Hello,

We build assembly cells for pump and gearbox factories and need a floor-mounted four-axis SCARA robot arm to load and place parts. We expect to take 300 a year. The control cabinet is ours. It has four 200 V servo amplifiers, good for 2,950 W of motors together.

The arm must reach 1,050 mm, lift through 200 mm and carry 20 kg, gripper included. Most loads are nearer 5 kg, with up to 0.15 kg m² about the tool axis. We need to work over at least 280° round the base and as close as 360 mm to its centre. With 5 kg we want at least 250°/s at the first joint, 350°/s at the second, 1.8 m/s on the lift and 1,000°/s at the tool. Position must repeat within ±0.02 mm.

It bolts to our bench with four M16 screws on a 240 mm square. The base and its connectors must fit in 350 × 350 mm, and the cell roof is 850 mm above the bench. Our fitters' hoist limits the arm to 90 kg. Grippers attach with four M5 screws on a 59 mm circle and a 4 mm pin on the same circle. They need five inputs, four outputs and four 6 mm air lines. Supply lines that swing over the parts have cost us many stoppages.

The cells stand indoors and run two shifts. When power fails, the load must not drop, and a fitter must be able to free it by hand. After a power cut the arm must know its position without a homing run. Exposed metal must be bonded to earth as IEC 60204-1 asks. Our fitters must be able to change belts on site with ordinary tools.

We are aiming for 13,000 euros each, without the cabinet.

Kind regards

# The design

**What the load does to the arm**

At full reach, 20 kg is 200 N on a 1.05 m lever, or 210 N m of overturning moment. The lift drive is worse. If it pulls up with its 900 N peak, the shoulder sees 900 × 1.05 = 945 N m, plus the arm's weight. For swinging, payload and quill give 22 × 1.05² = 24 kg m², and I estimate 16 more for the arm.

I split the reach into 550 and 500 mm. With the elbow folded to 145°, the tool comes in to 319 mm. The shoulder turns ±160°.

**Getting the lines past two joints**

The usual answer is a hose arch from the base to the top of the forearm. The bundle is 25 mm thick. At a bend radius of six diameters, the arch stands 150 mm above a hood 722 mm high, which breaks the 850 mm roof, and it sweeps over the parts. So everything goes through the joints.

That decides the drives. A motor on the joint's axis would block the way, so each motor stands aside on a toothed belt and turns a hollow reducer. The bores are 46 mm at the shoulder and 36 mm at the elbow. A fixed acetal tube, 29 mm inside, keeps the bundle off the fast shaft. Three clamps leave 580 mm of bundle free at the shoulder and 550 mm at the elbow. The twist is then 160/0.58 = 276° per metre at most, on cable made for 360°.

**Reducers and motors**

A planetary gearbox with one arcminute of play would lose 0.3 mm at 1,050 mm. I therefore use strain wave units, 50:1, with built-in crossed roller bearings.

- Shoulder: 1,000 W, with a 30 to 48 tooth belt that makes 80:1. The motor gives 3.18 × 80 × 0.75 = 191 N m, which I hold to 178 rated and 520 peak. The peak accelerates the loaded arm at 520/40 = 13 rad/s².
- Elbow: 750 W and a 1:1 belt. 2.39 × 50 × 0.75 = 90 N m.
- Belts: at its peak the shoulder belt pulls 363 N of the 560 N allowed, and the elbow belt 209 N of 270 N.

With two 600 W motors at the quill, the total is the 2,950 W that the cabinet can feed.

**One shaft that lifts and turns**

A separate screw beside a splined shaft needs a second set of bearings and pushes off-centre. I choose one hollow shaft, 25 mm outside and 18 mm inside, with ball-screw and spline grooves. It runs in a driven screw nut above and a driven spline nut below.

The lead is 50 mm. At 2,050 mm/s the nut turns 2,460 rpm, or 2,660 with the roll added. Diameter times speed is then 66,500 against a limit of 70,000, so there is little left. The motor runs at 5,320 of its 6,000 rpm. Rated lift is 1.91 × 2 × 2π/0.05 × 0.9 = 432 N.

For the roll, a plain 3:1 belt would give under 6 N m. A 16:1 gearhead and a 24 to 30 tooth belt make 20:1, with 30 N m rated and 45 peak. That turns 0.15 kg m² at 300 rad/s² before the drive's own inertia. The gearhead's arcminute becomes 0.013° at the tool.

Both quill motors need brakes, because a free spline nut would let the load screw itself down. The load asks 22 × 9.81 × 0.05/2π/2 = 0.86 N m of the lift's 2.4 N m brake. Shoulder and elbow move level and have none. A release button in the hood's crown frees the quill, but only while the cabinet feeds it 24 V.

**Castings, sheet and the price**

At 300 a year, sand castings beat parts milled from solid, and pressure dies would not pay back. The base and the drum above it are cast iron, since weight low down does no harm and iron is cheap and stiff. The arms move, so they are A356 aluminium, heat treated to T6.

The inner arm is a closed box 101 mm deep with 8 mm walls. At 170 mm from the shoulder, the 900 N peak stresses the plain box by only about 5 MPa. The weak place is the floor round the reducer's seat, so there it is 15 mm thick and thins to 8 mm between 110 and 170 mm from the axis. The sand core comes out through the openings for the lid, the hatch and the elbow cover.

The forearm is an open tub whose ledges carry its three motor plates. An injection mould for its hood is too dear at this volume, so I form 2.5 mm ABS over a raised tool, with 3° of draft and generous radii. Covers, brackets and boxes are laser-cut sheet. The driven pulleys are turned from toothed bar.

For the price, I also repeat parts. One motor plate serves shoulder and elbow, another serves lift and roll, and both joints take the same guide tube. Reducers, servos, belts and the ball screw spline are catalogue goods, with the quill shaft's top end threaded to order.

**Building it and changing a belt**

The shoulder unit, its pulley and motor go onto the drum on the bench, then the drum onto the base. The arm, forearm and quill drives follow. The finished harness is drawn in plugs first and laid into slit grommets in open brackets.

Each motor plate slides 9 or 12 mm inward on its dowels, so that the motor pulley passes through the slack belt. Two eccentrics then tighten it. For a new shoulder or elbow belt, the harness must be unplugged and drawn back. The shoulder motor's screws are turned through the floor opening, so for that belt the robot must first come off the bench and be bolted to a stand open below, so that nobody works under a hanging arm. For a lift or roll belt, the quill must first be lowered onto its bottom stop, since its brakes act through these belts. Once the gripper, tool flange and lower collar are off, it comes out with its nut support, and the sleeve that the spline nut came on must take its place there to keep the balls in. After any belt change the axis's zero is set again, with a 6 mm pin at shoulder or elbow and a stepped pin at the quill. Apart from that sleeve, the stepped pin and the stand, these are ordinary tools but not quick jobs. Your cell's roof must also open above the arm: the hood has to rise some 240 mm to clear the tool panel, and the quill, 454 mm long, leaves a spline nut whose top is at 439 mm, which takes its upper end to 893 mm.

Three AA cells in a box on the front of the base keep the absolute encoders' turn counts. They are changed with the controller on and its emergency stop pressed. Base, inner arm and forearm each have an earth screw, since bearings are no earth path.

**Check against the brief**

Earth wire, a way for the gripper's lines down the quill and resized stops are still to come in the model below, and battery, speed limit and shorted windings in your cabinet; all six hold up release.

- Reach 1,050 mm and stroke 200 mm: met.
- Working area: 320° of swing and 319 mm inner radius as drawn, against 280° and 360 mm; to be checked again with the resized stops.
- Speeds with 5 kg and 0.15 kg m²: the gearing gives 300°/s, 420°/s, 2.05 m/s and 1,200°/s. The shoulder motor must run at 4,000 rpm and the elbow's at 3,500. To be tested.
- Payload 20 kg: to be tested. The drives hold it, but not at full speed. With both joints swinging the same way, the forearm turns at 300 + 420 = 720°/s, or 12.57 rad/s. As the arm passes straight, 20 kg is thrown outward with 20 × (5.24² × 0.55 + 12.57² × 0.5) = 1,880 N. On the 294 mm from tool face to spline nut with the quill down, that bends the shaft to 490 MPa before the grooves are counted. With the quill up, 94 mm remain and 158 MPa, and the load's own centre hangs lower still. Heavy loads must travel raised and slower. Above 5 kg your controller must hold both joints to √(5/m) of full speed for a load of m kg, which is half speed at 20 kg. The load then pulls no harder than 5 kg at full speed, 1,880/4 = 470 N, and bends the shaft to 490/4 = 122 MPa with the quill down. The moment ratings of the reducers and of the quill's nuts, and the fatigue strength of the grooved shaft, must be confirmed with their makers; a low one lowers this limit.
- Repeatability ±0.02 mm, and life at two shifts: to be tested.
- Mass: met, 80 kg against the hoist's 90.
- Height: met, 742 mm at the quill's top against 850.
- Base: met, 315 × 294 mm with connectors against 350 × 350; the plugs of your cables stand out beyond that.
- Bench and gripper patterns, signals and air lines: met, with four M16 on a 240 mm square, four M5 and a 4 mm pin on a 59 mm circle, five inputs and four outputs on a 12-pin connector, and four 6 mm tubes. No supply line runs outside between base and forearm. From the hood's crown to the gripper the lines are yours to lay. Outside they could still swing over the parts, so that need stays open until their way down the quill's 18 mm bore is worked out, together with the earth wire's.
- 200 V and 2,950 W: met.
- Load held without power: met by calculation, 0.86 N m on a 2.4 N m brake; the brakes are tested on every arm.
- Hand release in a power cut: missed, unless your cabinet keeps its 24 V alive, since the brakes need it to open. The cabinet needs a battery for the button, and must short the motors' windings when the drives are off, so that a freed load sinks slowly.
- No homing run: met while the cells are good.
- Earth bonding: missed at the quill and tool flange, which have no earth wire. One must be added, and takes room from the gripper's lines in the quill's bore. Still to be worked out is how it follows 200 mm of lift and a full turn of roll either way without breaking, in the 108 mm between the quill's top and your roof. All bonds are to be tested on every arm.
- Belts on site: met for elbow, lift and roll only if your cell's roof opens above the arm, with the dismantling described. The shoulder's belt also needs the hoist and the stand.
- Price: not costed. Makers' prices and assembly time must be added up against your 13,000 euros before release. Sand castings, the formed hood, repeated parts and catalogue drives serve it.

The weakest point is the hard stops. Shoulder and elbow meet rubber pads 1° beyond their range. These bear the drives' peak torque and a slow overrun, but the loaded arm at full speed carries ½ × 40 × 5.24² = 550 J at the shoulder. With the elbow at full speed too, the tool moves at 0.55 × 5.24 + 0.5 × 12.57 = 9.17 m/s, and the arm carries at least ½ × 22 × 9.17² + ½ × 16 × 5.24² = 1,140 J, since the forearm's own mass is counted here at shoulder speed only. The speed limit keeps 20 kg from this while it works, but 5 kg at full speed still makes at least ½ × 7 × 9.17² + ½ × 16 × 5.24² = 514 J. The motors must stop it, so your guarding must not rely on the stops. In a power cut only the shorted windings brake it; the stops must be sized for the energy then left, which may cost some swing.

design.py (build123d, millimetres) builds the pieces and their assembly, and ends with product, the parts list, where each made piece names the folder of its shop programs. Its other words: bodies: what moves as one, the first standing still; joins: how the copies of a body hold; joints: a tree, each at 0 in the pose drawn; stops: copies that meet at the end of a range; couples: gears, screws, belts and cables; cables: drawn only; order: each copy with the way it comes from, and how far; show: about six seconds of the product at work; stands: false if it is held, hung or bolted down; mounted: what a wall, door or bench holds; set: formed after fitting; hosted: borne by the machine named in part_of; part_of: the larger machine; yearly: how many are made in a year; spec: the ratings, loads, sizes and flows of such a product; drives: what moves each axis; tools: tool points with their payload; unit: two parts of one bought reducer or screw. Part 1 of 4:

FILE: design.py
"""Four-axis SCARA robot: 1050 mm reach, 20 kg payload, 200 mm lift, harness inside."""
import functools
import math
from collections import namedtuple

from build123d import *

# A size that ends in _Z is a height above the floor. Each link has its origin on its own axis at floor level, with +x toward the next axis.

# ---- Axes
ARM_LENGTH, FORE_LENGTH, STROKE, LEAD, STARTS = 550, 500, 200, 50, 2
SHOULDER_RANGE, ELBOW_RANGE, ROLL_RANGE = 160, 145, 360
OVERRUN = 1  # the collars meet their buffers this far beyond each end of the stroke
SHOULDER_POSE, ELBOW_POSE, FLANGE_POSE = -45, 49, -15
STOP_BEYOND, PAD_W, PAD_H, PAD_T, PAD_R = 1, 26, 22, 8, 1  # shoulder and elbow meet their pads face to face, this many degrees beyond their range
ZERO_PIN_D = 6  # a pin through two reamed holes holds shoulder or elbow at zero while its encoder is set

# ---- Foundry and machine shop
STOCK, DRAFT, POCKET_DRAFT, ROOT_R, LEAD_IN, PILOT_PLAY = 2, 1.2, 2, 4, 0.5, 0.04
EDGE_BREAK = 0.4  # the chamfer on a casting's cut edges that a hand meets
PITCH = {3: 0.5, 4: 0.7, 5: 0.8, 6: 1.0, 8: 1.25, 10: 1.5}
CLEARANCE = {3: 3.4, 4: 4.5, 5: 5.5, 6: 6.6, 8: 9, 16: 18}
CLINCH_HOLE = {3: 4.2, 4: 5.4, 5: 6.4}
DOWEL_D, DOWEL_LENGTH, DOWEL_DEPTH, DOWEL_PRESS = 6, 16, 9, 0.015  # ISO 2338
WASHER = {5: (5.3, 10, 1), 6: (6.4, 12, 1.6)}  # ISO 7089: bore, outside, thickness


def ring(radius, count, start=0, centre=(0, 0)):
    """Places at even steps round a circle."""
    turns = [math.radians(start + 360 * k / count) for k in range(count)]
    return [(centre[0] + radius * math.cos(t), centre[1] + radius * math.sin(t)) for t in turns]


def pairs(places):
    """Each place and its mirror image across the x axis."""
    return [(x, side * y) for x, y in places for side in (1, -1)]


def shifted(places, dx, dy=0):
    return [(x + dx, y + dy) for x, y in places]


# ---- Belt drives with round teeth
Tooth = namedtuple("Tooth", "name pitch pitch_line back depth root_r tip_r rim")
TOOTH_5M, TOOTH_8M, GROOVE_FLARE = Tooth("5M", 5, 0.57, 1.6, 2.16, 1.56, 0.48, 2.5), Tooth("8M", 8, 0.69, 2.4, 3.54, 2.57, 0.89, 3), 7  # pulley grooves to ISO 13050, type H
Belt = namedtuple("Belt", "tooth length width driven driver")
SHOULDER_BELT, ELBOW_BELT = Belt(TOOTH_5M, 350, 20, 48, 30), Belt(TOOTH_5M, 400, 15, 40, 40)
LIFT_BELT, ROLL_BELT = Belt(TOOTH_5M, 580, 15, 48, 24), Belt(TOOTH_8M, 840, 25, 30, 24)
BELT_PLAY = 2  # a pulley is this much wider than its belt


def tip_radius(tooth, teeth):
    return teeth * tooth.pitch / (2 * math.pi) - tooth.pitch_line


def centres(belt):
    """The distance of the two shafts at which a belt is taut."""
    straight = belt.length - (belt.driven + belt.driver) * belt.tooth.pitch / 2
    step = (belt.driven - belt.driver) * belt.tooth.pitch / math.pi
    return round((straight + math.sqrt(straight**2 - 2 * step**2)) / 4, 1)


SHOULDER_MOTOR_Y, ELBOW_MOTOR_X = centres(SHOULDER_BELT), centres(ELBOW_BELT)
LIFT_MOTOR_X, ROLL_MOTOR_X = FORE_LENGTH - centres(LIFT_BELT), FORE_LENGTH - centres(ROLL_BELT)

# ---- Servo motors and gearhead, catalogue sizes
Motor = namedtuple("Motor", "flange pilot pcd screw shaft reach key stack brake bearing bush")
Bush = namedtuple("Bush", "flange pcd screw length")
LARGE_BUSH, LIFT_BUSH, ROLL_BUSH = Bush(42, 34, 3, 30), Bush(34, 26.5, 3, 25), Bush(42, 34, 4, 35)  # four screws of this size and length draw a motor's pulley onto its taper bush
BEARING_6004, BEARING_6002, BEARING_32004, BEARING_LIP = (20, 42, 12), (15, 32, 9), (20, 42, 15), 2  # bore, outside, width
SHOULDER_MOTOR, ELBOW_MOTOR = Motor(80, 70, 90, 5, 19, 35, 6, 101, 0, BEARING_6004, LARGE_BUSH), Motor(80, 70, 90, 5, 19, 35, 6, 86, 0, BEARING_6004, LARGE_BUSH)
QUILL_MOTOR, GEARHEAD = Motor(60, 50, 70, 4, 14, 30, 5, 88, 36, BEARING_6002, LIFT_BUSH), Motor(60, 50, 70, 4, 16, 40, 5, 78, 0, BEARING_32004, ROLL_BUSH)
MOTOR_FLANGE_T, MOTOR_PILOT_H, GEARHEAD_RATIO, KEY_OUT, KEY_SHORT = 9, 3, 16, 2, 10  # a key is KEY_SHORT less than its shaft's reach
SHAFT_SHOULDER, SHAFT_PLAY, KEY_PLAY = 4, 0.02, 0.3
BUSH_SCREWS, BUSH_TAPER, BUSH_FLANGE_T, BUSH_LIP, BUSH_SLIT, BUSH_GAP = 4, 1 / 20, 6, 2, 1, 1  # the taper is that of the radius; the gap is left to draw the pulley up
ENCODER_W, ENCODER_H, POWER_SOCKET_H = 56, 26, 70
SOCKET_INSET, SOCKET_OUT, SOCKET_L, SOCKET_THREAD, SOCKET_THREAD_L, PLUG_D, PLUG_L = 28, 8.5, 8, 12, 7, 16, 24  # M12 x 1 connectors, clear of the plate screws

# ---- Motor plates; +x points away from the driven pulley
PLATE_T, PLATE_HALF, PLATE_BACK, PLATE_FRONT, PLATE_TRAVEL, LEDGE_EDGE = 8, 63, 41, 29, 2, 8
LARGE_SLIDE, SMALL_SLIDE = 9, 12  # with its screws out, a plate slides in this far on its dowels; the flange of its pulley passes through a 5M belt from 7.5, through the 8M belt from 10
PLATE_RAIL, ECCENTRIC_X, PLATE_SCREW_X, PLATE_PIN_X, PIN_SLOT = 52, -20, -2, 15, 6.2
ECCENTRIC_SCREWS, PLATE_SCREWS, PLATE_PINS = (pairs([(x, PLATE_RAIL)]) for x in (ECCENTRIC_X, PLATE_SCREW_X, PLATE_PIN_X))
ECCENTRIC_D, ECCENTRIC_L, ECCENTRIC_AF, ECCENTRIC_H, ECCENTRIC_BORE, ECCENTRIC_SLOT = 12, 7.5, 16, 5, 5.3, 12.1
PLATE_TAPS, ECCENTRIC_SLOTS = ECCENTRIC_SCREWS + PLATE_SCREWS, pairs([(ECCENTRIC_X, PLATE_RAIL + PLATE_TRAVEL / 2)])

# ---- Hollow strain wave units with crossed roller bearing, sizes 40 and 32
Reducer = namedtuple("Reducer", "outer inner height ring teeth bore shaft pilot inner_pcd outer_pcd screw shaft_pcd shaft_screw")
SHOULDER_UNIT = Reducer(170, 140, 51, 30, 103, 46, 62, 100, 122, 158, 6, 54, 4)
ELBOW_UNIT = Reducer(142, 115, 44, 25, 82, 36, 50, 80, 100, 132, 5, 43, 3)
UNIT_RATIO, UNIT_SCREWS, UNIT_THREAD, UNIT_PILOT_H, UNIT_OUT_PILOT, UNIT_SHAFT_OUT = 50, 12, 12, 4.5, 76, 19
INPUT_RACE, INPUT_WIDTH, CAM_RACE, CAM_Z = 5, 6, 9, (-21, -7)  # the thin bearings of the input shaft and of its cam
UNIT_PIN_D, UNIT_PIN_OUT, PIN_PLAY = 5, 4, 0.05  # the dowel that stands in each ring and clocks it

# ---- Base
FOOT_HALF, FOOT_SIDE, FOOT_T, FOOT_CORNER, BOLT_HALF, BOLT_SEAT_Z, BOLT_SEAT_D = 142, 143, 25, 5, 120, 20.5, 26  # four M16 on a 240 square
FLOOR_WASHER = (16.2, 24.4, 3.5)  # DIN 7980
BOLT_HEAD_Z = BOLT_SEAT_Z + FLOOR_WASHER[2]
DATUM_HALF, DATUM_H, DATUM_START, DATUM_END = 145, 9, FOOT_CORNER - FOOT_HALF + 2, -62
TRANSPORT_SCREWS = [(24, 0), (94, 0)]  # M4 in the front datum strip: for transport a strap from here to the tool flange locks the folded arm
BASE_FOOT_R, BASE_R, BASE_FLARE_Z, SEAM_Z, FOOT_BLEND_R = 135, 147, 175, 185, 5
BASE_WALL, BASE_MOUTH_R, BASE_SHELF_Z = 8, 128, 150
FLAT_X, FLAT_TOP_Z, NICHE_HALF, NICHE_Z = 96, 142, 85, 38
BATTERY_SEAT_PLAY, RELIEF_CUTTER = 1, 12
BACK_X, BACK_HALF, BACK_LOW_Z, BACK_TOP_Z = 149, 80, 169, 223
FRONT_WINDOW, REAR_WINDOW, HEEL_W = (116, 60), (132, 92), 100  # the heel lies level with the back pad
FLOOR_OPENING_R, FLOOR_RECESS_R, FLOOR_RECESS_Z, FLOOR_SCREW_R, COVER_T = 94, 108, 6, 101, 2
DRUM_SCREW_R, DRUM_SCREW_SEAT_Z, DRUM_COUNTERBORE = 137, 196, 14
DRUM_SCREWS, DRUM_DOWELS = ring(DRUM_SCREW_R, 12)[1:], ring(DRUM_SCREW_R, 1) + ring(DRUM_SCREW_R, 1, 195)  # a dowel lies under the stop post
FLOOR_BOLTS, FLOOR_SCREWS = pairs([(BOLT_HALF, BOLT_HALF), (-BOLT_HALF, BOLT_HALF)]), ring(FLOOR_SCREW_R, 6, 30)

# ---- Upper drum
DRUM_FLANGE_Z, DRUM_R, DRUM_TOP_R, DRUM_TOP_Z = 205, 123, 121, 285
SECTOR_ANGLE, SECTOR_Z, ZERO_HOLE_Z, ZERO_HOLE_DEPTH = 35, 240, 273, 6
DRUM_INNER_R, DRUM_DECK_Z, DRUM_DECK_T, DRUM_PAD_R, DRUM_UNDER_R, SPOT_FACE = 112, 238, 14, 73, 71, 12
POST_X, POST_Z, POST_PAD_R, POST_CUTTER = 144, 284, 123, 8  # the shoulder's hard stop

# ---- Battery box and connector box
BATTERY_Z, BATTERY_PLATE, BATTERY_PLATE_T = 90, (160, 94), 1.5
BATTERY_SCREWS = pairs([(74, 40), (-74, 40)])
CASE_AT, LID_SIZE, LID_DEPTH, BATTERY_DEPTH, CASE_T, LID_PLAY = (18, 4), (90, 60), 23, 41, 1, 0.3
CASE_SIZE, CASE_DEPTH = tuple(v - 2 * (CASE_T + LID_PLAY) for v in LID_SIZE), BATTERY_DEPTH - CASE_T - 2
LID_SCREW_H, LID_SCREW_Y, LEAD_HOLE_D, STANDOFF_H = 28, (-15, 15), 12, 8
XH_X, XH_PITCH, XH_PIN, XH_TAIL, XH_HOLE = -34, 2.5, 0.64, 3.4, 1  # the battery socket's pins come through the board beside the cell holder
BOARD_SIZE, BOARD_T, BOARD_R, BOARD_HOLES = (80, 52), 1.6, 2, pairs([(35, 20), (-35, 20)])
HOLDER_SIZE, CELL_PITCH, HOLDER_PEGS, PEG_D = (58, 48, 15), 15.3, pairs([(0, 15)]), 4  # three IEC AA cells
BOX_Z, BOX_SIZE, BOX_DEPTH, BOX_T, BOX_FLANGE = 83, (160, 108), 52, 1.5, 15
BOX_SCREWS = pairs([(88, 36), (-88, 36)])
POWER_INLET, SIGNAL_INLET, EARTH_POINT = (-35, -16), (17, -16), (-58, 22)
AIR_INLETS = [(x, 28) for x in (-36, -12, 12, 36)]
INLET_THREAD, UNION_THREAD, BUTTON_THREAD, PANEL_HOLE_PLAY = 32, 12, 16, 0.3
FITTING_THREAD_L, FITTING_BACK, PANEL_NUT_H = 12, 20, 4

# ---- Inner arm
ARM_LOW_Z, ELBOW_LOW_Z, ARM_PARTING_Z, ARM_TOP_Z, BOSS_TOP_Z, NECK_PAD_Z = 287, 284, 368, 388, 414, 393
BOSS_R, ELBOW_R, NECK_R, BEAM_HALF, BEAM_TAPER, BEAM_EDGE_R, BOSS_BLEND_R, NECK_BLEND_R = 133, 89, 85, 126, 0.1, 8, 6, 4
NAME_PAD_X, NAME_PAD_HALF, NAME_PAD_H = 204, 62, 2.5
NAME_PAD_Z = ARM_TOP_Z + NAME_PAD_H
ARM_LUG_X, ARM_LUG_ANGLE, ARM_LUG_Z = (126, 146), 7.5, 267  # its flanks point at the shoulder's axis
LIFTING_EYES, EYE_THREAD, EYE_SEAT_D, EYE_SEAT_Z, EYE_BOSS_Z = pairs([(170, 36)]), 10, 25, 389, 371  # for two DIN 580 eyebolts, over the folded robot's centre of mass
DATUM_PADS, DATUM_PAD_D = pairs([(175, 60)]), 20  # milled level with the elbow's ring, in one set-up with the shoulder's seat
LID_R, LID_T, LID_SCREW_R, COVER_PLAY = 104, 3, 97, 1
ARM_WALL, LID_OPENING_R, ARM_DECK_T, SHOULDER_PAD_R = 8, 89, 15, 87
SOLE_T, SOLE_X = 15, (110, 170)  # round the shoulder's deck the floor is a thick sole, which thins out to the wall between these places
SHOULDER_SEAT_Z = DRUM_DECK_Z + SHOULDER_UNIT.height
ELBOW_SEAT_Z, ELBOW_POCKET_R, ELBOW_OPENING_R, ELBOW_COVER_R, ELBOW_COVER_Z, ELBOW_COVER_SCREW_R = 367, 75, 72, 81, 288, 77
ELBOW_PAD_R, RING_Z = 71.5, 302
HATCH_X, HATCH_Z, HATCH_OPENING_R, HATCH_R, HATCH_SCREWS = ARM_LENGTH / 2, 291, 42, 54, ring(48, 4, 45)  # under the harness's clamp
ELBOW_ZERO, ELBOW_ZERO_DEPTH, ELBOW_ZERO_BOSS_Z = ring(97, 1, 210), 8, 373
LID_SCREWS, ELBOW_COVER_SCREWS = ring(LID_SCREW_R, 6, 30), ring(ELBOW_COVER_SCREW_R, 6, 30)

# ---- Harness way
GUIDE_OD, GUIDE_ID, GUIDE_LENGTH, GUIDE_FLANGE_D, GUIDE_FLANGE_T, GUIDE_MOUTH = 34, 29, 118, 58, 4, 4
GUIDE_SCREWS = ring(24, 3, 60)
BRACKET_T, BRACKET_W, BRACKET_FOOT, BRACKET_EYE_H, BRACKET_EYE_D, BRACKET_MOUTH, BRACKET_H, BRACKET_CORNER = 2, 44, 20, 42, 32, 30, 55, 3
BRACKET_SCREWS = pairs([(-13, 13)])
FLOOR_BRACKET_X, FORE_BRACKET_Z, DECK_BEND_R, SLACK = 48, 600, 36, 35  # in each half of the inner arm the bundle lies in a bow, SLACK to one side
GROMMET_ID, GROMMET_LIP, GROMMET_SLIT, SLEEVE_OD, SLEEVE_L, TIE_W, TIE_T = 25.4, 2.5, 0.5, 28.4, 6, 4.8, 1.3  # a tie draws the grommet's sleeve onto the bundle

# ---- Protective earth: a screw of its own in a bare face of each link
BASE_BOND, DECK_BOND, FORE_BOND_R, FORE_BOND_ANGLE = (72.5, 0), (35, 35), 50, 150
TERMINAL_D, TERMINAL_T, BARREL_X, BARREL_D, BARREL_H = 8, 0.8, 7.5, 4.6, 10

# ---- Forearm frame
FORE_LOW_Z, FORE_STEP_Z, FORE_RIM_Z, FORE_LIP_Z = 396, 431, 467, 473
TAIL_X, TAIL_R, NOSE_R, FORE_DRAFT, BEAD_OUT, BEAD_H = -32, 87.5, 64, 1.5, 2.5, 6
RECESS_X, RECESS_DEPTH, RECESS_COVE_R = (38, 96, 349, 355), 9, 4
FORE_LUG_X, FORE_LUG_Z = (171, 196), 369
LUG_ROOT_R, LUG_ROOT_Z = 3, FORE_LOW_Z - 1  # the flats for the pads end in a radius, just short of the floor
FORE_RIB_Z = 415  # two ribs across the floor back the lug
PLUG_SCREW_X, PLUG_SCREW_Z, PLUG_COUNTERBORE, PLUG_SEAT_Y = -12, 439, 14, 78
FORE_WALL, FORE_DECK_T, FORE_SEAT_R, ROLL_LEDGE_Z, LOW_LEDGE_Z, HIGH_LEDGE_Z = 7, 12, 59.5, 461, 468, 483
FORE_DECK_Z = ELBOW_SEAT_Z + ELBOW_UNIT.height
SUPPORT_SCREWS, SUPPORT_DOWELS, SUPPORT_T, SUPPORT_R, SUPPORT_BACK = pairs([(37, 37), (-36, 52)]), pairs([(-22, 52)]), 18, 60, -46
SUPPORT_COUNTERBORE, SUPPORT_SCREW_SEAT = 10, 10

# ---- Hood
HOOD_GAP, HOOD_WALL, HOOD_DRAFT, HOOD_EDGE_R, HOOD_LOW_Z = 5.5, 2.5, 3, 28, 469
CROWN = [(-140, 714), (-40, 722), (80, 720), (180, 710), (315, 681), (420, 639), (490, 592), (544, 541), (590, 482)]
TURRET_R, TURRET_Z, TURRET_EDGE_R, TURRET_BLEND_R, TURRET_HOLE_D = 38.5, 655, 6, 6, 56
WELL_Z, WELL_HALF, WELL_BACK_X, WELL_FRONT_X, WELL_EDGE_R = 707, 42, -66, 240, 5
HOOD_WINDOW_X, HOOD_WINDOW_HALF, HOOD_SCREWS = (12, 122), 36, [(137, 0), (-25, 0)]
STRIP_H, STRIP_LIP, STRIP_PINCH = 11, 2.4, 0.25

# ---- Tool panel under the crown
PANEL_T, PANEL_BACK, PANEL_FRONT, PANEL_HALF, PANEL_NOSE_HALF = 5, -36, 150, 63, 40
PANEL_Z = WELL_Z - HOOD_WALL
BUTTON_AT, HAND_SOCKET_AT, AIR_OUTLETS = (32, 0), (106, 0), [(72, y) for y in (-27, -9, 9, 27)]
LEG_Y, LEG_T, LEG_W, LEG_FOOT, LEG_HEAD = 42, 3, 70, 34, 21
LEG_SCREWS, PANEL_SCREWS = pairs([(22, 69), (-22, 69)]), pairs([(22, 56), (-22, 56)])

# ---- Quill
QUILL_D, QUILL_BORE, QUILL_LOW_Z, QUILL_TOP_Z = 25, 18, 287, 741
QUILL_THREAD, QUILL_PITCH, THREAD_RELIEF = 22, 1, (22.4, 2)  # under the top collar; it lies below the roots of all six tracks
HELIX_TURNS, HELIX_END, HELIX_ANGLE, TRACK_R, TRACK_DEPTH, SPLINE_R, SPLINE_ANGLE = 6, 6, 120, 2, 1.3, 1.5, 30
SPLINE_TRACKS = ring(QUILL_D / 2 + 0.7, 4, SPLINE_ANGLE)
NUT_D, NUT_RING_D, NUT_FLANGE_D, NUT_FLANGE_T, NUT_RING_H, NUT_FACE_PCD, NUT_FACE_SCREW = 50, 66, 83, 7, 15, 38, 5  # ball screw spline 25 x 50
NUT_SCREWS = ring(37.5, 6, 30)
SPLINE_SEAT_Z, SPLINE_NUT_Z, SCREW_NUT_Z, NOSE_PAD_R = 414, (376, 439), (463, 510), 42.5
HOUSING_D, HOUSING_BAND, HOUSING_END_D, HOUSING_LOW_Z = 99, 7, 67, 370
HOUSING_BORE, HOUSING_MOUTH, HOUSING_FLOOR, HOUSING_SPIGOT = 53, 44, 4, 2.5
TOP_COLLAR, LOW_COLLAR, COLLAR_SLIT, COLLAR_SLIT_ANGLE, COLLAR_SCREW_R, COLLAR_SEAT, COLLAR_NOTCH = (45, 15), (41, 28), 1.5, 222, 16.3, 8, 4
BUFFER_D, BUFFER_BORE, BUFFER_T = 40, 27, 3
DROP_BUFFER, BUFFER_SEAT_D, BUFFER_SEAT_H, BUFFER_SKIRT, BUFFER_POCKET, NUT_RECESS = (30, 50, 10), 88, 8, (83.1, 2), (50.4, 1), (53, 3)
COLLAR_Z, COLLAR_LOCK_ANGLE = (QUILL_TOP_Z - TOP_COLLAR[1], SPLINE_NUT_Z[0] - BUFFER_T - OVERRUN - LOW_COLLAR[1]), (0, 330)
SPOT_DEPTH, SPOT_PLAY = 1, 0.2  # the set screws of flange and lower collar stand in spots in the quill
FLANGE_Z, FLANGE_D, FLANGE_T, HUB_D, HUB_H = 282, 69, 9, 49, 39
HUB_SCREW_H, HUB_SCREW_ANGLES, HUB_LOCK_H, HUB_LOCK_ANGLES = (17, 30), (0, 90, 180, 270), 26, (18, 67)
TOOL_HOLES, TOOL_DOWEL, TOOL_DOWEL_D = ring(29.5, 4, 45), (29.5, 0), 4
QUILL_ZERO, QUILL_ZERO_DEPTH = ring(TOOL_DOWEL[0], 1, FLANGE_POSE), 4  # a stepped pin up through the flange's dowel hole into the housing sets roll and lift

# ---- Driven pulleys; heights count from the face that sits on the shaft or nut
LARGE_FLANGE, SMALL_FLANGE = (67, 81), (57, 69)  # seat and outside of the flange on a pulley's lower side
PULLEY_FLANGE_T, PULLEY_FLANGE_PLAY, FLANGE_SEAT_L, FLANGE_BEAD = 1, 0.2, 3, 0.5
Pulley = namedtuple("Pulley", "belt start pilot pilot_depth hub bore web pocket pcd screw flange hanging")
SHOULDER_PULLEY = Pulley(SHOULDER_BELT, 7, SHOULDER_UNIT.shaft, 4, 69, SHOULDER_UNIT.bore, 12, 63, SHOULDER_UNIT.shaft_pcd, SHOULDER_UNIT.shaft_screw, LARGE_FLANGE, True)
ELBOW_PULLEY = Pulley(ELBOW_BELT, 11, ELBOW_UNIT.shaft, 4, 56, ELBOW_UNIT.bore, 14, 51, ELBOW_UNIT.shaft_pcd, ELBOW_UNIT.shaft_screw, SMALL_FLANGE, False)
LIFT_PULLEY = Pulley(LIFT_BELT, -15, NUT_D, 15, 0, 28, 5, 0, NUT_FACE_PCD, NUT_FACE_SCREW, LARGE_FLANGE, True)
ROLL_PULLEY = Pulley(ROLL_BELT, -10, NUT_D, 13, 0, 28, 6, 54, NUT_FACE_PCD, NUT_FACE_SCREW, LARGE_FLANGE, False)
PULLEY_SCREWS = 6

LOW = (Align.CENTER, Align.CENTER, Align.MIN)
HIGH = (Align.CENTER, Align.CENTER, Align.MAX)


# ---- Sketches and features that many pieces share

def outline(corners, plane=Plane.XY):
    """A polygon; a corner (u, v, radius) is rounded."""
    with BuildSketch(plane) as sketch:
        area = sum(a[0] * b[1] - a[1] * b[0] for a, b in zip(corners, [*corners[1:], corners[0]]))
        Polygon(*[c[:2] for c in (corners if area > 0 else corners[::-1])], align=None)
        for u, v, *radius in corners:
            if radius:
                fillet(sketch.vertices().sort_by_distance((u, v, 0))[0], radius[0])
    return sketch.sketch


def section(corners):
    """Half a section (r, z), to be revolved about z."""
    return outline(corners, Plane.XZ)


def symmetric(half):
    """The corners of one side, continued by their mirror images across the x axis."""
    return [*half, *[(x, -y, *r) for x, y, *r in reversed(half)]]


def slab(width, height, radius, plane=Plane.XY):
    with BuildSketch(plane) as sketch:
        RectangleRounded(width, height, radius)
    return sketch.sketch


def teardrop(x0, r0, x1, r1):
    """Two circles on the x axis and the lines that touch both."""
    sin = (r0 - r1) / (x1 - x0)
    cos = math.sqrt(1 - sin**2)
    a, b = (x0 + r0 * sin, r0 * cos), (x1 + r1 * sin, r1 * cos)
    with BuildSketch() as sketch:
        with BuildLine():
            ThreePointArc(a, (x0 - r0, 0), (a[0], -a[1]))
            Line((a[0], -a[1]), (b[0], -b[1]))
            ThreePointArc((b[0], -b[1]), (x1 + r1, 0), b)
            Line(b, a)
        make_face()
    return sketch.sketch


def up(z, x=0, y=0):
    return Plane((x, y, z))


def down(z, x=0, y=0):
    return Plane((x, y, z), x_dir=(1, 0, 0), z_dir=(0, 0, -1))


def facing(side, x, z):
    """A plane on the front (-1) or rear (1) of the base, with its y upward."""
    return Plane((side * x, 0, z), x_dir=(0, side, 0), z_dir=(side, 0, 0))


def lean(height, angle=DRAFT):
    return height * math.tan(math.radians(angle))


def drafted(plan, plane, length, angle=DRAFT, edge=0):
    """A plan drawn out from a plane, narrowing by the draft, with its far edge rounded."""
    with BuildPart() as part:
        extrude(plan, length, taper=angle)
        if edge:
            fillet(part.edges().group_by(Axis.Z)[-1], edge)
    return plane.location * part.part


def turned(corners, x=0):
    with BuildPart() as part:
        revolve(section(corners), Axis.Z)
    return Pos(x, 0, 0) * part.part


def root(radius, floor):
    """The corners with which a cast pad rises from a floor, over a fillet."""
    return [(0, floor - 1), (radius + 2 * ROOT_R, floor - 1), (radius + 2 * ROOT_R, floor), (radius, floor, ROOT_R)]


def boss(plane, radius, height, edge=3):
    """A round cast boss on a face."""
    return plane.location * turned([*root(radius + 1, 0), (radius, height, edge), (0, height)])


def sink(plane, places, corners):
    """Cuts a round hole with this half section at each place on a face."""
    tool = turned(corners)
    add([plane.location * Pos(*place) * tool for place in places], mode=Mode.SUBTRACT)


def drill(plane, places, d, depth, mouth=0, above=0):
    """Plain holes or counterbores with a flat end."""
    r = d / 2
    top = [(0, above), (r + mouth, above)] if above else [(0, 0)]
    rim = [(r + mouth, 0), (r, -mouth)] if mouth else [] if above else [(r, 0)]
    sink(plane, places, [*top, *rim, (r, -depth), (0, -depth)])


def tap(plane, places, size, depth):
    """Blind threads, drilled three pitches deeper."""
    r, core, end = size / 2, (size - PITCH[size]) / 2, depth + 3 * PITCH[size]
    sink(plane, places, [(0, 0), (r, 0), (r, -depth), (core, -depth), (core, -end), (0, -end - lean(core, 20))])


def dowel_holes(plane, places, d=DOWEL_D - DOWEL_PRESS, depth=DOWEL_DEPTH):
    """Reamed blind holes with a lead-in; the drill goes 1.5 deeper."""
    r, core = d / 2, round(d - 0.2, 1) / 2
    sink(plane, places, [(0, 0), (r + 0.3, 0), (r, -0.3), (r, -depth), (core, -depth), (core, -depth - 1.5), (0, -depth - 1.5 - lean(core, 20))])


def level_faces(part, z):
    return part.faces().filter_by(Plane.XY).filter_by_position(Axis.Z, z - 0.01, z + 0.01)


def rims(part, *heights):
    """The outer edges of all level faces at these heights."""
    return [edge for z in heights for face in level_faces(part, z) for edge in face.outer_wire().edges()]


def edges_at(part, *places):
    """The edge that lies nearest to each place."""
    return [part.edges().sort_by_distance(place)[0] for place in places]


def wedge(ends, apex, angle, grow=0, corner=2):
    """A plan between two values of x, whose flanks lean this angle from the x axis and point at the apex."""
    return outline(symmetric([(x, lean(x - apex, angle) + grow, corner) for x in ends[::-1]]))


def wedge_faces(apex, angle, along, z):
    """Both flanks of a wedge, at this distance from its apex; x runs away from the apex."""
    cos, sin = math.cos(math.radians(angle)), math.sin(math.radians(angle))
    return [Plane((apex + along * cos, side * along * sin, z), x_dir=(cos, side * sin, 0), z_dir=(-sin, side * cos, 0)) for side in (1, -1)]


def unit_holes(pcd):
    return ring(pcd / 2, UNIT_SCREWS, 15)


def unit_pin(pcd):
    return ring(pcd / 2, 1, 180)


# ---- Base: grey iron, parted on x = 0

RELIEF_X = DATUM_END + RELIEF_CUTTER / 2
RELIEF_Y = lean(-RELIEF_X) - FOOT_SIDE - RELIEF_CUTTER / 2


def foot_strip(relieved):
    """The datum strip on the foot's side. It is cast as far as the parting, and relieved to its length by the cutter."""
    start, end, out = DATUM_START, RELIEF_X if relieved else 0, DATUM_HALF + STOCK
    with BuildPart() as part:
        extrude(outline([(start, -130), (start, -out), (end, -out - lean(end - start)), (end, -130)], up(-2 * STOCK - 2)), DATUM_H + 2 * STOCK + 6)
        extrude(outline([(start, -20), (start, DATUM_H), (end, DATUM_H + lean(end - start)), (end, -20)], Plane.XZ), 200, mode=Mode.INTERSECT)
        if relieved:
            drill(up(FOOT_T), [(RELIEF_X, RELIEF_Y + 0.05)], RELIEF_CUTTER, 2 * FOOT_T)
    return part.part


@functools.cache
def base_outside(relieved=True):
    raw, cut, reach = FLAT_X + STOCK, FOOT_HALF - FOOT_CORNER, 60
    with BuildPart() as part:
        for side in (1, -1):
            add(drafted(slab(2 * FOOT_SIDE, 2 * FOOT_T, 2.5), facing(side, 0, 0), FOOT_HALF, edge=2))
        with Locations(Rot(0, 0, 45)):
            Box(*[(FOOT_HALF + cut - 1) * math.sqrt(2)] * 2, 100, mode=Mode.INTERSECT)
        revolve(section([(0, 10), (BASE_FOOT_R, 10), (BASE_FOOT_R, BOLT_SEAT_Z), (BASE_R, BASE_FLARE_Z, 200), (BASE_R, SEAM_Z + 20), (0, SEAM_Z + 20)]), Axis.Z)
        fillet(part.edges(Select.NEW), FOOT_BLEND_R)
        extrude(outline([(raw, FOOT_T - lean(raw), 4), (200, FOOT_T - lean(200)), (200, FLAT_TOP_Z + 4), (raw, FLAT_TOP_Z, 3)], Plane.XZ), 200, both=True, mode=Mode.SUBTRACT)
        niche = slab(2 * (NICHE_HALF + lean(reach, POCKET_DRAFT)), FLAT_TOP_Z - NICHE_Z + 2 * lean(reach, POCKET_DRAFT), 10)
        add(drafted(niche, facing(1, -raw - reach, (FLAT_TOP_Z + NICHE_Z) / 2), reach, POCKET_DRAFT, 2), mode=Mode.SUBTRACT)
        add(drafted(slab(2 * BACK_HALF + 2, 80, 4), facing(1, 100, BACK_LOW_Z + 39), BACK_X - 100, edge=3))
        add(drafted(slab(2 * cut - 4, 40, 1), facing(-1, 130, DATUM_H - 19.7), DATUM_HALF + STOCK - 130))
        add(drafted(slab(HEEL_W, 40, 1), facing(1, 130, DATUM_H - 20), BACK_X - 130))
        add(foot_strip(relieved))
        low, high = -STOCK, SEAM_Z + STOCK
        extrude(outline([(-150, low), (0, low - lean(150)), (150, low), (150, high), (0, high + lean(150)), (-150, high)], Plane.XZ), 200, both=True, mode=Mode.INTERSECT)
    return part.part


@functools.cache
def base_room():
    """The sand core, with its prints at both ends and through both windows."""
    low, high, flat = BASE_FOOT_R - BASE_WALL, BASE_R - BASE_WALL - 2, FLAT_X - BASE_WALL - 1
    with BuildPart() as part:
        revolve(section([(0, -34), (FLOOR_OPENING_R, -30), (FLOOR_OPENING_R, FOOT_T - 3), (low, FOOT_T, 5), (high, BASE_SHELF_Z + 8, 6), (BASE_MOUTH_R, BASE_SHELF_Z + 17), (BASE_MOUTH_R, SEAM_Z + 30), (0, SEAM_Z + 35)]), Axis.Z)
        for side in (1, -1):
            wall = [(side * flat, FOOT_T - 3.5), (side * 150, FOOT_T - 3.5), (side * 150, BASE_SHELF_Z + 4), (side * flat, BASE_SHELF_Z, 8)]
            extrude(outline(wall, Plane.XZ), 200, both=True, mode=Mode.SUBTRACT)
        add(drafted(slab(*FRONT_WINDOW, 12), facing(-1, flat - 2, BATTERY_Z), 28, POCKET_DRAFT))
        add(drafted(slab(*REAR_WINDOW, 12), facing(1, flat - 2, BOX_Z), 28, POCKET_DRAFT))
    return part.part


BATTERY_SEAT = (BATTERY_PLATE[0] + 2 * BATTERY_SEAT_PLAY, BATTERY_PLATE[1] + 2 * BATTERY_SEAT_PLAY, 6.5)
BOX_SEAT_H = BOX_SIZE[1] + 2 * BATTERY_SEAT_PLAY
TRANSPORT_FACE = facing(-1, DATUM_HALF, DATUM_H / 2)


def make_base():
    front, rear = facing(-1, FLAT_X, BATTERY_Z), facing(1, FLAT_X, BOX_Z)
    with BuildPart() as part:
        add(base_outside())
        add(base_room(), mode=Mode.SUBTRACT)
        with Locations(up(SEAM_Z), down(0)):
            Box(400, 400, 10, align=LOW, mode=Mode.SUBTRACT)
        extrude(outline([(-160, 160), (-160, -160), (0, -160), (0, -DATUM_HALF), (-DATUM_HALF, -DATUM_HALF), (-DATUM_HALF, 160)]), 2 * DATUM_H, mode=Mode.SUBTRACT)
        extrude(slab(*BATTERY_SEAT, front), 5, mode=Mode.SUBTRACT)
        with Locations(rear):
            Box(300, BOX_SEAT_H, 5, align=LOW, mode=Mode.SUBTRACT)
        drill(up(FOOT_T), FLOOR_BOLTS, BOLT_SEAT_D, FOOT_T - BOLT_SEAT_Z)
        drill(down(0), FLOOR_BOLTS, CLEARANCE[16], FOOT_T)
        drill(down(0), [(0, 0)], 2 * FLOOR_RECESS_R, FLOOR_RECESS_Z)
        tap(down(FLOOR_RECESS_Z), FLOOR_SCREWS, 4, 8)
        tap(up(SEAM_Z), DRUM_SCREWS, 8, 16)
        dowel_holes(up(SEAM_Z), DRUM_DOWELS)
        drill(front, BATTERY_SCREWS, 4, 12)
        tap(rear, BOX_SCREWS, 4, 8)
        drill(rear, [BASE_BOND], 4, 12)
        tap(TRANSPORT_FACE, TRANSPORT_SCREWS, 4, 8)
        steps = [face.from_local_coords((0, side * h / 2, STOCK)) for face, h in ((front, BATTERY_SEAT[1]), (rear, BOX_SEAT_H)) for side in (1, -1)]
        datums = [(-DATUM_HALF, 0, DATUM_H), ((DATUM_START + DATUM_END) / 2, -DATUM_HALF, DATUM_H), (DATUM_START, -DATUM_HALF, DATUM_H / 2)]
        chamfer(rims(part, 0, SEAM_Z) + edges_at(part, *steps, *datums), EDGE_BREAK)
    return part.part


# ---- Upper drum: grey iron, parted on its flange

SHOULDER_PLATE = Plane((0, SHOULDER_MOTOR_Y, SEAM_Z), x_dir=(0, 1, 0), z_dir=(0, 0, -1))
# The faces of the post's pads point at the shoulder's axis, as the flanks of the arm's lug do
POST_ANGLE = 180 - SHOULDER_RANGE - STOP_BEYOND - ARM_LUG_ANGLE
POST_APEX = PAD_T / math.sin(math.radians(POST_ANGLE))
POST_FACES = wedge_faces(POST_APEX, POST_ANGLE, POST_PAD_R + PAD_H / 2 - lean(PAD_T, 90 - POST_ANGLE), POST_Z - PAD_W / 2)
DRUM_ZERO_FACE = facing(-1, DRUM_R, ZERO_HOLE_Z)
SECTOR_SCREWS = [(x, y) for x, y in DRUM_SCREWS if abs(y) < lean(x, SECTOR_ANGLE)]
DRUM_COUNTERBORES = [(SECTOR_Z, SECTOR_SCREWS), (DRUM_FLANGE_Z, [place for place in DRUM_SCREWS if place not in SECTOR_SCREWS])]


@functools.cache
def drum_outside():
    low, top, floor = SEAM_Z - STOCK, DRUM_TOP_Z + STOCK, DRUM_DECK_Z - STOCK
    with BuildPart() as part:
        revolve(section([(0, low), (BASE_R, low), (BASE_R - 0.5, DRUM_FLANGE_Z, 4), (DRUM_R, DRUM_FLANGE_Z, 4), (DRUM_TOP_R, top), (DRUM_INNER_R + 1, top),
                         (DRUM_INNER_R - 1, floor, 5), (DRUM_PAD_R + 1, floor, 3), (DRUM_PAD_R - 3, DRUM_DECK_Z + STOCK), (0, DRUM_DECK_Z + STOCK)]), Axis.Z)
        with BuildSketch(mode=Mode.PRIVATE) as sector:
            Circle(BASE_R - 0.6)
            Circle(DRUM_INNER_R + 2, mode=Mode.SUBTRACT)
            add(outline(symmetric([(1, 0.7), (200, lean(200, SECTOR_ANGLE))])), mode=Mode.INTERSECT)
            fillet(sector.vertices(), 5)
        add(drafted(sector.sketch, up(DRUM_FLANGE_Z - 8), SECTOR_Z - DRUM_FLANGE_Z + 8, edge=3))
        add(drafted(slab(32, 2 * BACK_HALF, 4), up(low, BACK_X - 16), BACK_TOP_Z - low, edge=3.1))
        add(drafted(wedge((DRUM_INNER_R + 3, POST_X), POST_APEX, POST_ANGLE, STOCK + 1, 4), up(SECTOR_Z - 4), POST_Z - SECTOR_Z + 4, edge=2))
    return part.part


@functools.cache
def drum_room():
    """The hollow under the deck, with the two ledges of the motor plate, and the bore through the deck."""
    low, pad = SEAM_Z - STOCK, DRUM_DECK_Z - DRUM_DECK_T - STOCK
    bore = SHOULDER_UNIT.pilot / 2 - STOCK
    with BuildSketch() as plan:
        Circle(DRUM_INNER_R + 1)
        with Locations(*[(side * PLATE_RAIL, SHOULDER_MOTOR_Y + ECCENTRIC_X + 40) for side in (1, -1)]):
            SlotCenterToCenter(80, 2 * LEDGE_EDGE, 90, mode=Mode.SUBTRACT)
        fillet([v for v in plan.vertices() if v.Y > SHOULDER_MOTOR_Y], 6)
    with BuildPart() as part:
        add(drafted(plan.sketch, up(low), pad + 2 * STOCK - low, 1.5, 4))
        revolve(section([(0, pad), (DRUM_UNDER_R - 3, pad), (DRUM_UNDER_R, pad + 2 * STOCK + 1), (0, pad + 2 * STOCK + 1)]), Axis.Z, mode=Mode.SUBTRACT)
        revolve(section([(0, pad - 1), (bore, pad - 1), (bore - 1.5, DRUM_DECK_Z + 25), (0, DRUM_DECK_Z + 25)]), Axis.Z)
    return part.part


def make_upper_drum():
    unit, under = SHOULDER_UNIT, DRUM_DECK_Z - DRUM_DECK_T
    with BuildPart() as part:
        add(drum_outside())
        add(drum_room(), mode=Mode.SUBTRACT)
        with Locations(up(DRUM_TOP_Z), down(SEAM_Z)):
            Box(400, 400, 10, align=LOW, mode=Mode.SUBTRACT)
        drill(up(DRUM_TOP_Z), [(0, 0)], 2 * DRUM_PAD_R, DRUM_TOP_Z - DRUM_DECK_Z)
        drill(down(under - 2 * STOCK), unit_holes(unit.inner_pcd), SPOT_FACE, 2 * STOCK)
        drill(up(DRUM_DECK_Z), [(0, 0)], unit.pilot, DRUM_DECK_T + 2 * STOCK, LEAD_IN)
        drill(up(DRUM_DECK_Z), unit_holes(unit.inner_pcd), CLEARANCE[unit.screw], DRUM_DECK_T)
        drill(up(DRUM_DECK_Z), unit_pin(unit.inner_pcd), UNIT_PIN_D + PIN_PLAY, DRUM_DECK_T + 2 * STOCK, 0.3)
        drill(up(DRUM_SCREW_SEAT_Z), DRUM_SCREWS, CLEARANCE[8], 20)
        for z, places in DRUM_COUNTERBORES:
            drill(up(z), places, DRUM_COUNTERBORE, z - DRUM_SCREW_SEAT_Z, EDGE_BREAK)
        dowel_holes(down(SEAM_Z), [(x, -y) for x, y in DRUM_DOWELS], DOWEL_D + PIN_PLAY)
        tap(SHOULDER_PLATE, PLATE_TAPS, 5, 13)
        dowel_holes(SHOULDER_PLATE, PLATE_PINS)
        with BuildSketch(up(POST_Z - PAD_W)):
            for face in POST_FACES:
                middle = face.from_local_coords((PAD_H / 2, 0, POST_CUTTER / 2))
                with Locations((middle.X, middle.Y)):
                    SlotCenterToCenter(2 * PAD_H, POST_CUTTER, math.copysign(POST_ANGLE, middle.Y))
        extrude(amount=PAD_W + 2, mode=Mode.SUBTRACT)
        drill(DRUM_ZERO_FACE, [(0, 0)], ZERO_PIN_D, ZERO_HOLE_DEPTH)
        chamfer(rims(part, SEAM_Z, DRUM_TOP_Z), EDGE_BREAK)
    return part.part


# ---- Inner arm: cored aluminium casting, heat treated to T6, parted just under its top edge

ARM_ZERO, ARM_ZERO_FACE, HATCH = shifted(ELBOW_ZERO, ARM_LENGTH), facing(1, ARM_LUG_X[1] + 1, ZERO_HOLE_Z), down(HATCH_Z, HATCH_X)


def beam_plan(inset=0):
    """The beam and the round elbow end at the parting; its other end lies inside the shoulder boss."""
    half = lambda x: BEAM_HALF - inset - BEAM_TAPER * x
    with BuildSketch() as plan:
        add(outline(symmetric([(10, half(10)), (ARM_LENGTH - 20, half(ARM_LENGTH - 20))])))
        with Locations((ARM_LENGTH, 0)):
            Circle(ELBOW_R - inset)
        fillet([v for v in plan.vertices() if v.X > ARM_LENGTH / 2 and abs(v.Y) > 1], 40 + inset)
    return plan.sketch


@functools.cache
def arm_outside():
    below, above = ARM_PARTING_Z - ARM_LOW_Z, BOSS_TOP_Z - ARM_PARTING_Z
    with BuildPart() as part:
        add(drafted(beam_plan(), up(ARM_PARTING_Z), ARM_TOP_Z - ARM_PARTING_Z, edge=BEAM_EDGE_R))
        add(turned([(0, ARM_PARTING_Z), (BOSS_R, ARM_PARTING_Z), (BOSS_R - lean(above), BOSS_TOP_Z, 5), (0, BOSS_TOP_Z)]), rotation=(0, 0, 180))
        fillet([e for e in part.edges(Select.NEW) if e.center().Z > ARM_PARTING_Z + 1], BOSS_BLEND_R)
        add(drafted(beam_plan(), down(ARM_PARTING_Z), below, edge=3))
        revolve(section([(0, ARM_LOW_Z), (BOSS_R - lean(below), ARM_LOW_Z, 3), (BOSS_R, ARM_PARTING_Z), (0, ARM_PARTING_Z)]), Axis.Z)
        add(turned([(0, ARM_PARTING_Z + 2), (NECK_R + 0.4, ARM_PARTING_Z + 2), (NECK_R, NECK_PAD_Z + STOCK), (0, NECK_PAD_Z + STOCK)], ARM_LENGTH))
        fillet(part.edges(Select.NEW), NECK_BLEND_R)
        add(turned([(0, ELBOW_LOW_Z - STOCK), (ELBOW_R - 2.5, ELBOW_LOW_Z - STOCK, 3), (ELBOW_R - 2.2, ARM_LOW_Z + 4), (0, ARM_LOW_Z + 4)], ARM_LENGTH))
        add([boss(down(ARM_LOW_Z, *place), DATUM_PAD_D / 2, ARM_LOW_Z - ELBOW_LOW_Z + STOCK, 1) for place in DATUM_PADS])
        add(drafted(slab(NAME_PAD_X - 60, 2 * NAME_PAD_HALF + 4, 12), up(ARM_TOP_Z - 1, (NAME_PAD_X + 60) / 2 + 2), NAME_PAD_H + 1, 35, 2))
        add(drafted(wedge((ARM_LUG_X[0] - 0.5, ARM_LUG_X[1] + 0.5), 0, ARM_LUG_ANGLE, 0.3, 3), down(ARM_LOW_Z + 4), ARM_LOW_Z + 4 - ARM_LUG_Z, edge=2))
    return part.part


@functools.cache
def arm_room():
    """The sand core: the hollow of beam and bosses, with prints through the openings of lid, hatch and elbow cover."""
    floor, roof, wall = ARM_LOW_Z + ARM_WALL, ARM_TOP_Z - ARM_WALL, BOSS_R - ARM_WALL
    sole, deck, under, rim = ARM_LOW_Z + SOLE_T, SHOULDER_SEAT_Z + ARM_DECK_T + STOCK, ELBOW_SEAT_Z - ARM_DECK_T - STOCK, BOSS_TOP_Z - 18
    with BuildPart() as part:
        add(drafted(beam_plan(ARM_WALL), down(roof), roof - floor))
        extrude(outline([(0, floor), (SOLE_X[1], floor), (SOLE_X[0], sole), (0, sole)], Plane.XZ), BOSS_R, both=True, mode=Mode.SUBTRACT)
        ramp_ends = part.edges(Select.LAST).filter_by(Axis.Y).sort_by(Axis.X)[-2:]
        fillet([e for e in part.edges() if e.center().Z < sole + 1 and e not in ramp_ends], 4)
        fillet(part.edges().group_by(Axis.Z)[-1], 4)
        revolve(section([(0, sole), (wall - 2, sole, 4), (wall, roof), (wall - 1, BOSS_TOP_Z - ARM_WALL - 2, 5), (LID_R + 2, rim), (LID_OPENING_R, rim), (LID_OPENING_R - 1.5, BOSS_TOP_Z + 25), (0, BOSS_TOP_Z + 25)]), Axis.Z)
        revolve(section([*root(SHOULDER_PAD_R + 3.5, sole), (SHOULDER_PAD_R - 2, deck, 3), (0, deck)]), Axis.Z, mode=Mode.SUBTRACT)
        add(turned([(0, under), (ELBOW_R - 4, under, 6), (ELBOW_R - 3, roof + 1), (0, roof + 1)], ARM_LENGTH), mode=Mode.SUBTRACT)
        for x, ring_r, opening in ((ARM_LENGTH, ELBOW_R - 4, ELBOW_OPENING_R), (HATCH_X, HATCH_R + 3, HATCH_OPENING_R)):
            add(turned([*root(ring_r + 5, floor), (ring_r, RING_Z, 3), (0, RING_Z)], x), mode=Mode.SUBTRACT)
            add(turned([(0, ARM_LOW_Z - 25), (opening - 1, ARM_LOW_Z - 25), (opening + 0.5, RING_Z + 1), (0, RING_Z + 1)], x))
        add([boss(down(roof, *place), EYE_THREAD + 1, roof - EYE_BOSS_Z) for place in LIFTING_EYES], mode=Mode.SUBTRACT)
        add(boss(down(roof, *ARM_ZERO[0]), ZERO_PIN_D + 1, roof - ELBOW_ZERO_BOSS_Z, 2), mode=Mode.SUBTRACT)
    return part.part


@functools.cache
def elbow_pocket():
    """Where the elbow's reducer lies, as cast."""
    return turned([(0, ELBOW_SEAT_Z + STOCK), (ELBOW_POCKET_R, ELBOW_SEAT_Z + STOCK, 3), (ELBOW_POCKET_R + 1, NECK_PAD_Z + STOCK + 1), (0, NECK_PAD_Z + STOCK + 1)], ARM_LENGTH)


SHOULDER_DECK = up(SHOULDER_SEAT_Z + ARM_DECK_T)
ELBOW_DECK = Plane((ARM_LENGTH, 0, ELBOW_SEAT_Z - ARM_DECK_T), x_dir=(-1, 0, 0), z_dir=(0, 0, -1))

def make_inner_arm():
    with BuildPart() as part:
        add(arm_outside())
        add([arm_room(), elbow_pocket()], mode=Mode.SUBTRACT)
        for unit, deck, pad_r, seat_r in ((SHOULDER_UNIT, SHOULDER_DECK, SHOULDER_PAD_R - 1, SHOULDER_PAD_R), (ELBOW_UNIT, ELBOW_DECK, ELBOW_PAD_R, ELBOW_PAD_R + 1)):
            seat = Plane(deck.from_local_coords((0, 0, -ARM_DECK_T)), x_dir=deck.x_dir, z_dir=-deck.z_dir)
            with Locations(deck):
                Cylinder(pad_r, 2 * STOCK, align=LOW, mode=Mode.SUBTRACT)
            with Locations(seat):
                Cylinder(seat_r, 2 * STOCK, align=LOW, mode=Mode.SUBTRACT)
            drill(seat, [(0, 0)], UNIT_OUT_PILOT, UNIT_PILOT_H + 0.5, LEAD_IN)
            drill(deck, [(0, 0)], GUIDE_OD, ARM_DECK_T, LEAD_IN)
            drill(deck, unit_holes(unit.outer_pcd), CLEARANCE[unit.screw], ARM_DECK_T)
            drill(seat, unit_pin(unit.outer_pcd), UNIT_PIN_D + PIN_PLAY, ARM_DECK_T, 0.3)
            drill(deck, [*GUIDE_SCREWS, DECK_BOND], 4, ARM_DECK_T)
        with Locations(up(NECK_PAD_Z, ARM_LENGTH)):
            Cylinder(ELBOW_R, 10, align=LOW, mode=Mode.SUBTRACT)
        drill(up(BOSS_TOP_Z), [(0, 0)], 2 * (LID_R + COVER_PLAY), LID_T, LEAD_IN)
        tap(up(BOSS_TOP_Z - LID_T), LID_SCREWS, 4, 9)
        drill(up(ELBOW_LOW_Z), [(ARM_LENGTH, 0)], 2 * ELBOW_R, STOCK)
        drill(up(ELBOW_LOW_Z), DATUM_PADS, 2 * DATUM_PAD_D, STOCK)
        drill(down(ELBOW_LOW_Z, ARM_LENGTH), [(0, 0)], 2 * (ELBOW_COVER_R + COVER_PLAY), ELBOW_COVER_Z - ELBOW_LOW_Z, LEAD_IN)
        tap(down(ELBOW_COVER_Z, ARM_LENGTH), ELBOW_COVER_SCREWS, 4, 8)
        drill(down(ARM_LOW_Z, HATCH_X), [(0, 0)], 2 * (HATCH_R + COVER_PLAY), HATCH_Z - ARM_LOW_Z, LEAD_IN)
        drill(HATCH, HATCH_SCREWS, 4, RING_Z - HATCH_Z)
        drill(up(NAME_PAD_Z), LIFTING_EYES, EYE_SEAT_D, NAME_PAD_Z - EYE_SEAT_Z, EDGE_BREAK)
        drill(up(EYE_SEAT_Z), LIFTING_EYES, EYE_THREAD, EYE_SEAT_Z - EYE_BOSS_Z)
        dowel_holes(up(ARM_TOP_Z), ARM_ZERO, ZERO_PIN_D, ELBOW_ZERO_DEPTH)
        drill(ARM_ZERO_FACE, [(0, 0)], ZERO_PIN_D, ARM_LUG_X[1] - ARM_LUG_X[0] + 2)
        chamfer(rims(part, ELBOW_LOW_Z, NECK_PAD_Z), EDGE_BREAK)
    return part.part


# ---- Forearm frame: an open aluminium casting, heat treated to T6, parted at its rim

# The lug is a wedge: at each stop, a pad on one of its flanks lies parallel to the inner arm's side.
BEAM_ANGLE = math.degrees(math.atan(BEAM_TAPER))
LUG_ANGLE = 180 - ELBOW_RANGE - STOP_BEYOND - BEAM_ANGLE
LUG_APEX = ((BEAM_HALF - BEAM_TAPER * ARM_LENGTH) * math.cos(math.radians(BEAM_ANGLE)) + PAD_T) / math.sin(math.radians(LUG_ANGLE))
LUG_FACES = wedge_faces(LUG_APEX, LUG_ANGLE, (sum(FORE_LUG_X) / 2 - LUG_APEX) / math.cos(math.radians(LUG_ANGLE)), FORE_LUG_Z + PAD_H / 2 + 1)


def flank(x):
    """Half the frame's width at its rim."""
    return TAIL_R + (NOSE_R - TAIL_R) * (x - TAIL_X) / (FORE_LENGTH - TAIL_X)


def fore_plan(inset=0, back=TAIL_X):
    return teardrop(back, flank(back) - inset, FORE_LENGTH, NOSE_R - inset)


def recess_plan(side, inset, spread=0):
    """The long recess under the step in one flank."""
    a, b, c, d = RECESS_X
    edge = lambda x, depth: (x, side * (flank(x) - inset - depth))
    return outline([edge(a - spread - (b - a) / 3, -RECESS_DEPTH / 3), (*edge(b - spread, RECESS_DEPTH), 10), (*edge(c + spread, RECESS_DEPTH), 6),
                    edge(3 * d - 2 * c + spread, -2 * RECESS_DEPTH), edge(a - spread - (b - a) / 3, -3 * RECESS_DEPTH)])


def waist_plan(inset, spread):
    """The plan under the step: the round neck, and a recess in each flank."""
    with BuildSketch() as plan:
        add(fore_plan(inset, 0))
        add([recess_plan(side, inset, spread) for side in (1, -1)], mode=Mode.SUBTRACT)
    return plan.sketch


@functools.cache
def forearm_outside():
    upper, lower = FORE_RIM_Z - FORE_STEP_Z, FORE_STEP_Z - FORE_LOW_Z
    with BuildPart() as part:
        add(drafted(fore_plan(), down(FORE_RIM_Z), upper, FORE_DRAFT))
        add(drafted(fore_plan(lean(upper, FORE_DRAFT), 0), down(FORE_STEP_Z), lower, FORE_DRAFT))
        add([drafted(recess_plan(side, lean(upper + lower, FORE_DRAFT)), up(FORE_LOW_Z), lower, FORE_DRAFT, RECESS_COVE_R) for side in (1, -1)], mode=Mode.SUBTRACT)
        add(drafted(fore_plan(-BEAD_OUT), down(FORE_RIM_Z), BEAD_H + 1, 22))
        add(drafted(fore_plan(0.5), up(FORE_RIM_Z), FORE_LIP_Z - FORE_RIM_Z, 5, 1.5))
        add(drafted(wedge((FORE_LUG_X[0] - 0.5, FORE_LUG_X[1] + 0.5), LUG_APEX, LUG_ANGLE, STOCK + 1, 3), down(FORE_LOW_Z + 1), FORE_LOW_Z + 1 - FORE_LUG_Z))
        fillet(part.edges(Select.NEW), ROOT_R)
    return part.part


def plate_place(x, z, way):
    return Plane((x, 0, z), x_dir=(way, 0, 0), z_dir=(0, 0, 1))


ELBOW_PLATE, ROLL_PLATE, LIFT_PLATE = plate_place(ELBOW_MOTOR_X, LOW_LEDGE_Z, 1), plate_place(ROLL_MOTOR_X, ROLL_LEDGE_Z, -1), plate_place(LIFT_MOTOR_X, HIGH_LEDGE_Z, -1)
# Each ledge: from x, to x, the y of its holes, the height of its face
LEDGES = [(*sorted(p.origin.X + p.x_dir.X * u for u in (ECCENTRIC_X, PLATE_PIN_X)), PLATE_RAIL, p.origin.Z) for p in (ELBOW_PLATE, ROLL_PLATE, LIFT_PLATE)]
LEDGES += [(LEG_SCREWS[2][0], *LEG_SCREWS[0], LOW_LEDGE_Z), (FORE_LENGTH + SUPPORT_SCREWS[2][0], FORE_LENGTH + SUPPORT_DOWELS[0][0], SUPPORT_DOWELS[0][1], HIGH_LEDGE_Z)]
NOSE_POSTS = shifted(SUPPORT_SCREWS[:2], FORE_LENGTH)


def ledge_width(x, y):
    """A ledge reaches from inside its holes into the wall; a post at the nose is round."""
    return flank(x + LEDGE_EDGE) - 3 - (y - LEDGE_EDGE) if x < FORE_LENGTH else 2 * LEDGE_EDGE


def ledge_middle(x, y):
    return y - LEDGE_EDGE + ledge_width(x, y) / 2


@functools.cache
def forearm_room():
    """The inside of the tub, less its ribs and ledges."""
    top, floor, shelf = FORE_LIP_Z + 1, FORE_LOW_Z + FORE_WALL, FORE_STEP_Z + FORE_WALL
    pad = FORE_DECK_Z + FORE_DECK_T + STOCK
    with BuildPart() as part:
        add(drafted(fore_plan(FORE_WALL - 0.5), down(top), top - shelf, POCKET_DRAFT, 3))
        add(drafted(waist_plan(FORE_WALL + 4.5, 2), down(shelf + 1), shelf + 1 - floor, POCKET_DRAFT, 3))
        revolve(section([*root(NECK_R + 2, floor), (NECK_R, pad - 2 * STOCK, 5), (FORE_SEAT_R + 1, pad - 2 * STOCK), (FORE_SEAT_R - 3, pad), (0, pad)]), Axis.Z, mode=Mode.SUBTRACT)
        add(turned([*root(NOSE_R - 0.5, floor), (NOSE_R - 6, SPLINE_SEAT_Z + STOCK, 3), (0, SPLINE_SEAT_Z + STOCK)], FORE_LENGTH), mode=Mode.SUBTRACT)
        rib = [(FORE_WALL / 2, FORE_RIB_Z, 2), (FORE_WALL / 2 + 0.5, floor, ROOT_R), (FORE_WALL + ROOT_R, floor), (FORE_WALL + ROOT_R, floor - 1)]
        for x in FORE_LUG_X:
            extrude(outline([(x + side * u, *rest) for side in (1, -1) for u, *rest in rib[::side]], Plane.XZ), TAIL_R, both=True, mode=Mode.SUBTRACT)
        add(forearm_ledges(), mode=Mode.SUBTRACT)
    return part.part


@functools.cache
def forearm_ledges():
    """The ledges for motor plates, panel legs and nut support; each runs into the wall beside it."""
    with BuildPart() as part:
        for x0, x1, y, z in LEDGES:
            height = z + STOCK - FORE_LOW_Z - 2
            grow = lean(height, FORE_DRAFT)
            plan = slab(x1 - x0 + 2 * (LEDGE_EDGE + grow), ledge_width(x1, y) + 2 * grow, 6)
            add([drafted(plan, up(FORE_LOW_Z + 2, *place), height, FORE_DRAFT) for place in pairs([((x0 + x1) / 2, ledge_middle(x1, y))])])
        for x, y in NOSE_POSTS:
            with Locations((x, y, FORE_LOW_Z + 2)):
                Cone(LEDGE_EDGE + 2, LEDGE_EDGE, HIGH_LEDGE_Z + STOCK - FORE_LOW_Z - 2, align=LOW)
    return part.part


@functools.cache
def forearm_casting():
    with BuildPart() as tops:
        add(forearm_ledges())
        split(bisect_by=up(FORE_RIM_Z), keep=Keep.TOP)
    with BuildPart() as part:
        add(forearm_outside())
        add(forearm_room(), mode=Mode.SUBTRACT)
        add(tops.part)
    return part.part


@functools.cache
def neck_pocket():
    """The hollow under the forearm's deck, as cast."""
    pad, r = FORE_DECK_Z - STOCK, NECK_R - FORE_WALL - 1
    return turned([(0, FORE_LOW_Z - 1), (r, FORE_LOW_Z - 1), (r - 1, pad + 2 * STOCK, 4), (FORE_SEAT_R + 1, pad + 2 * STOCK), (FORE_SEAT_R - 3, pad), (0, pad)])
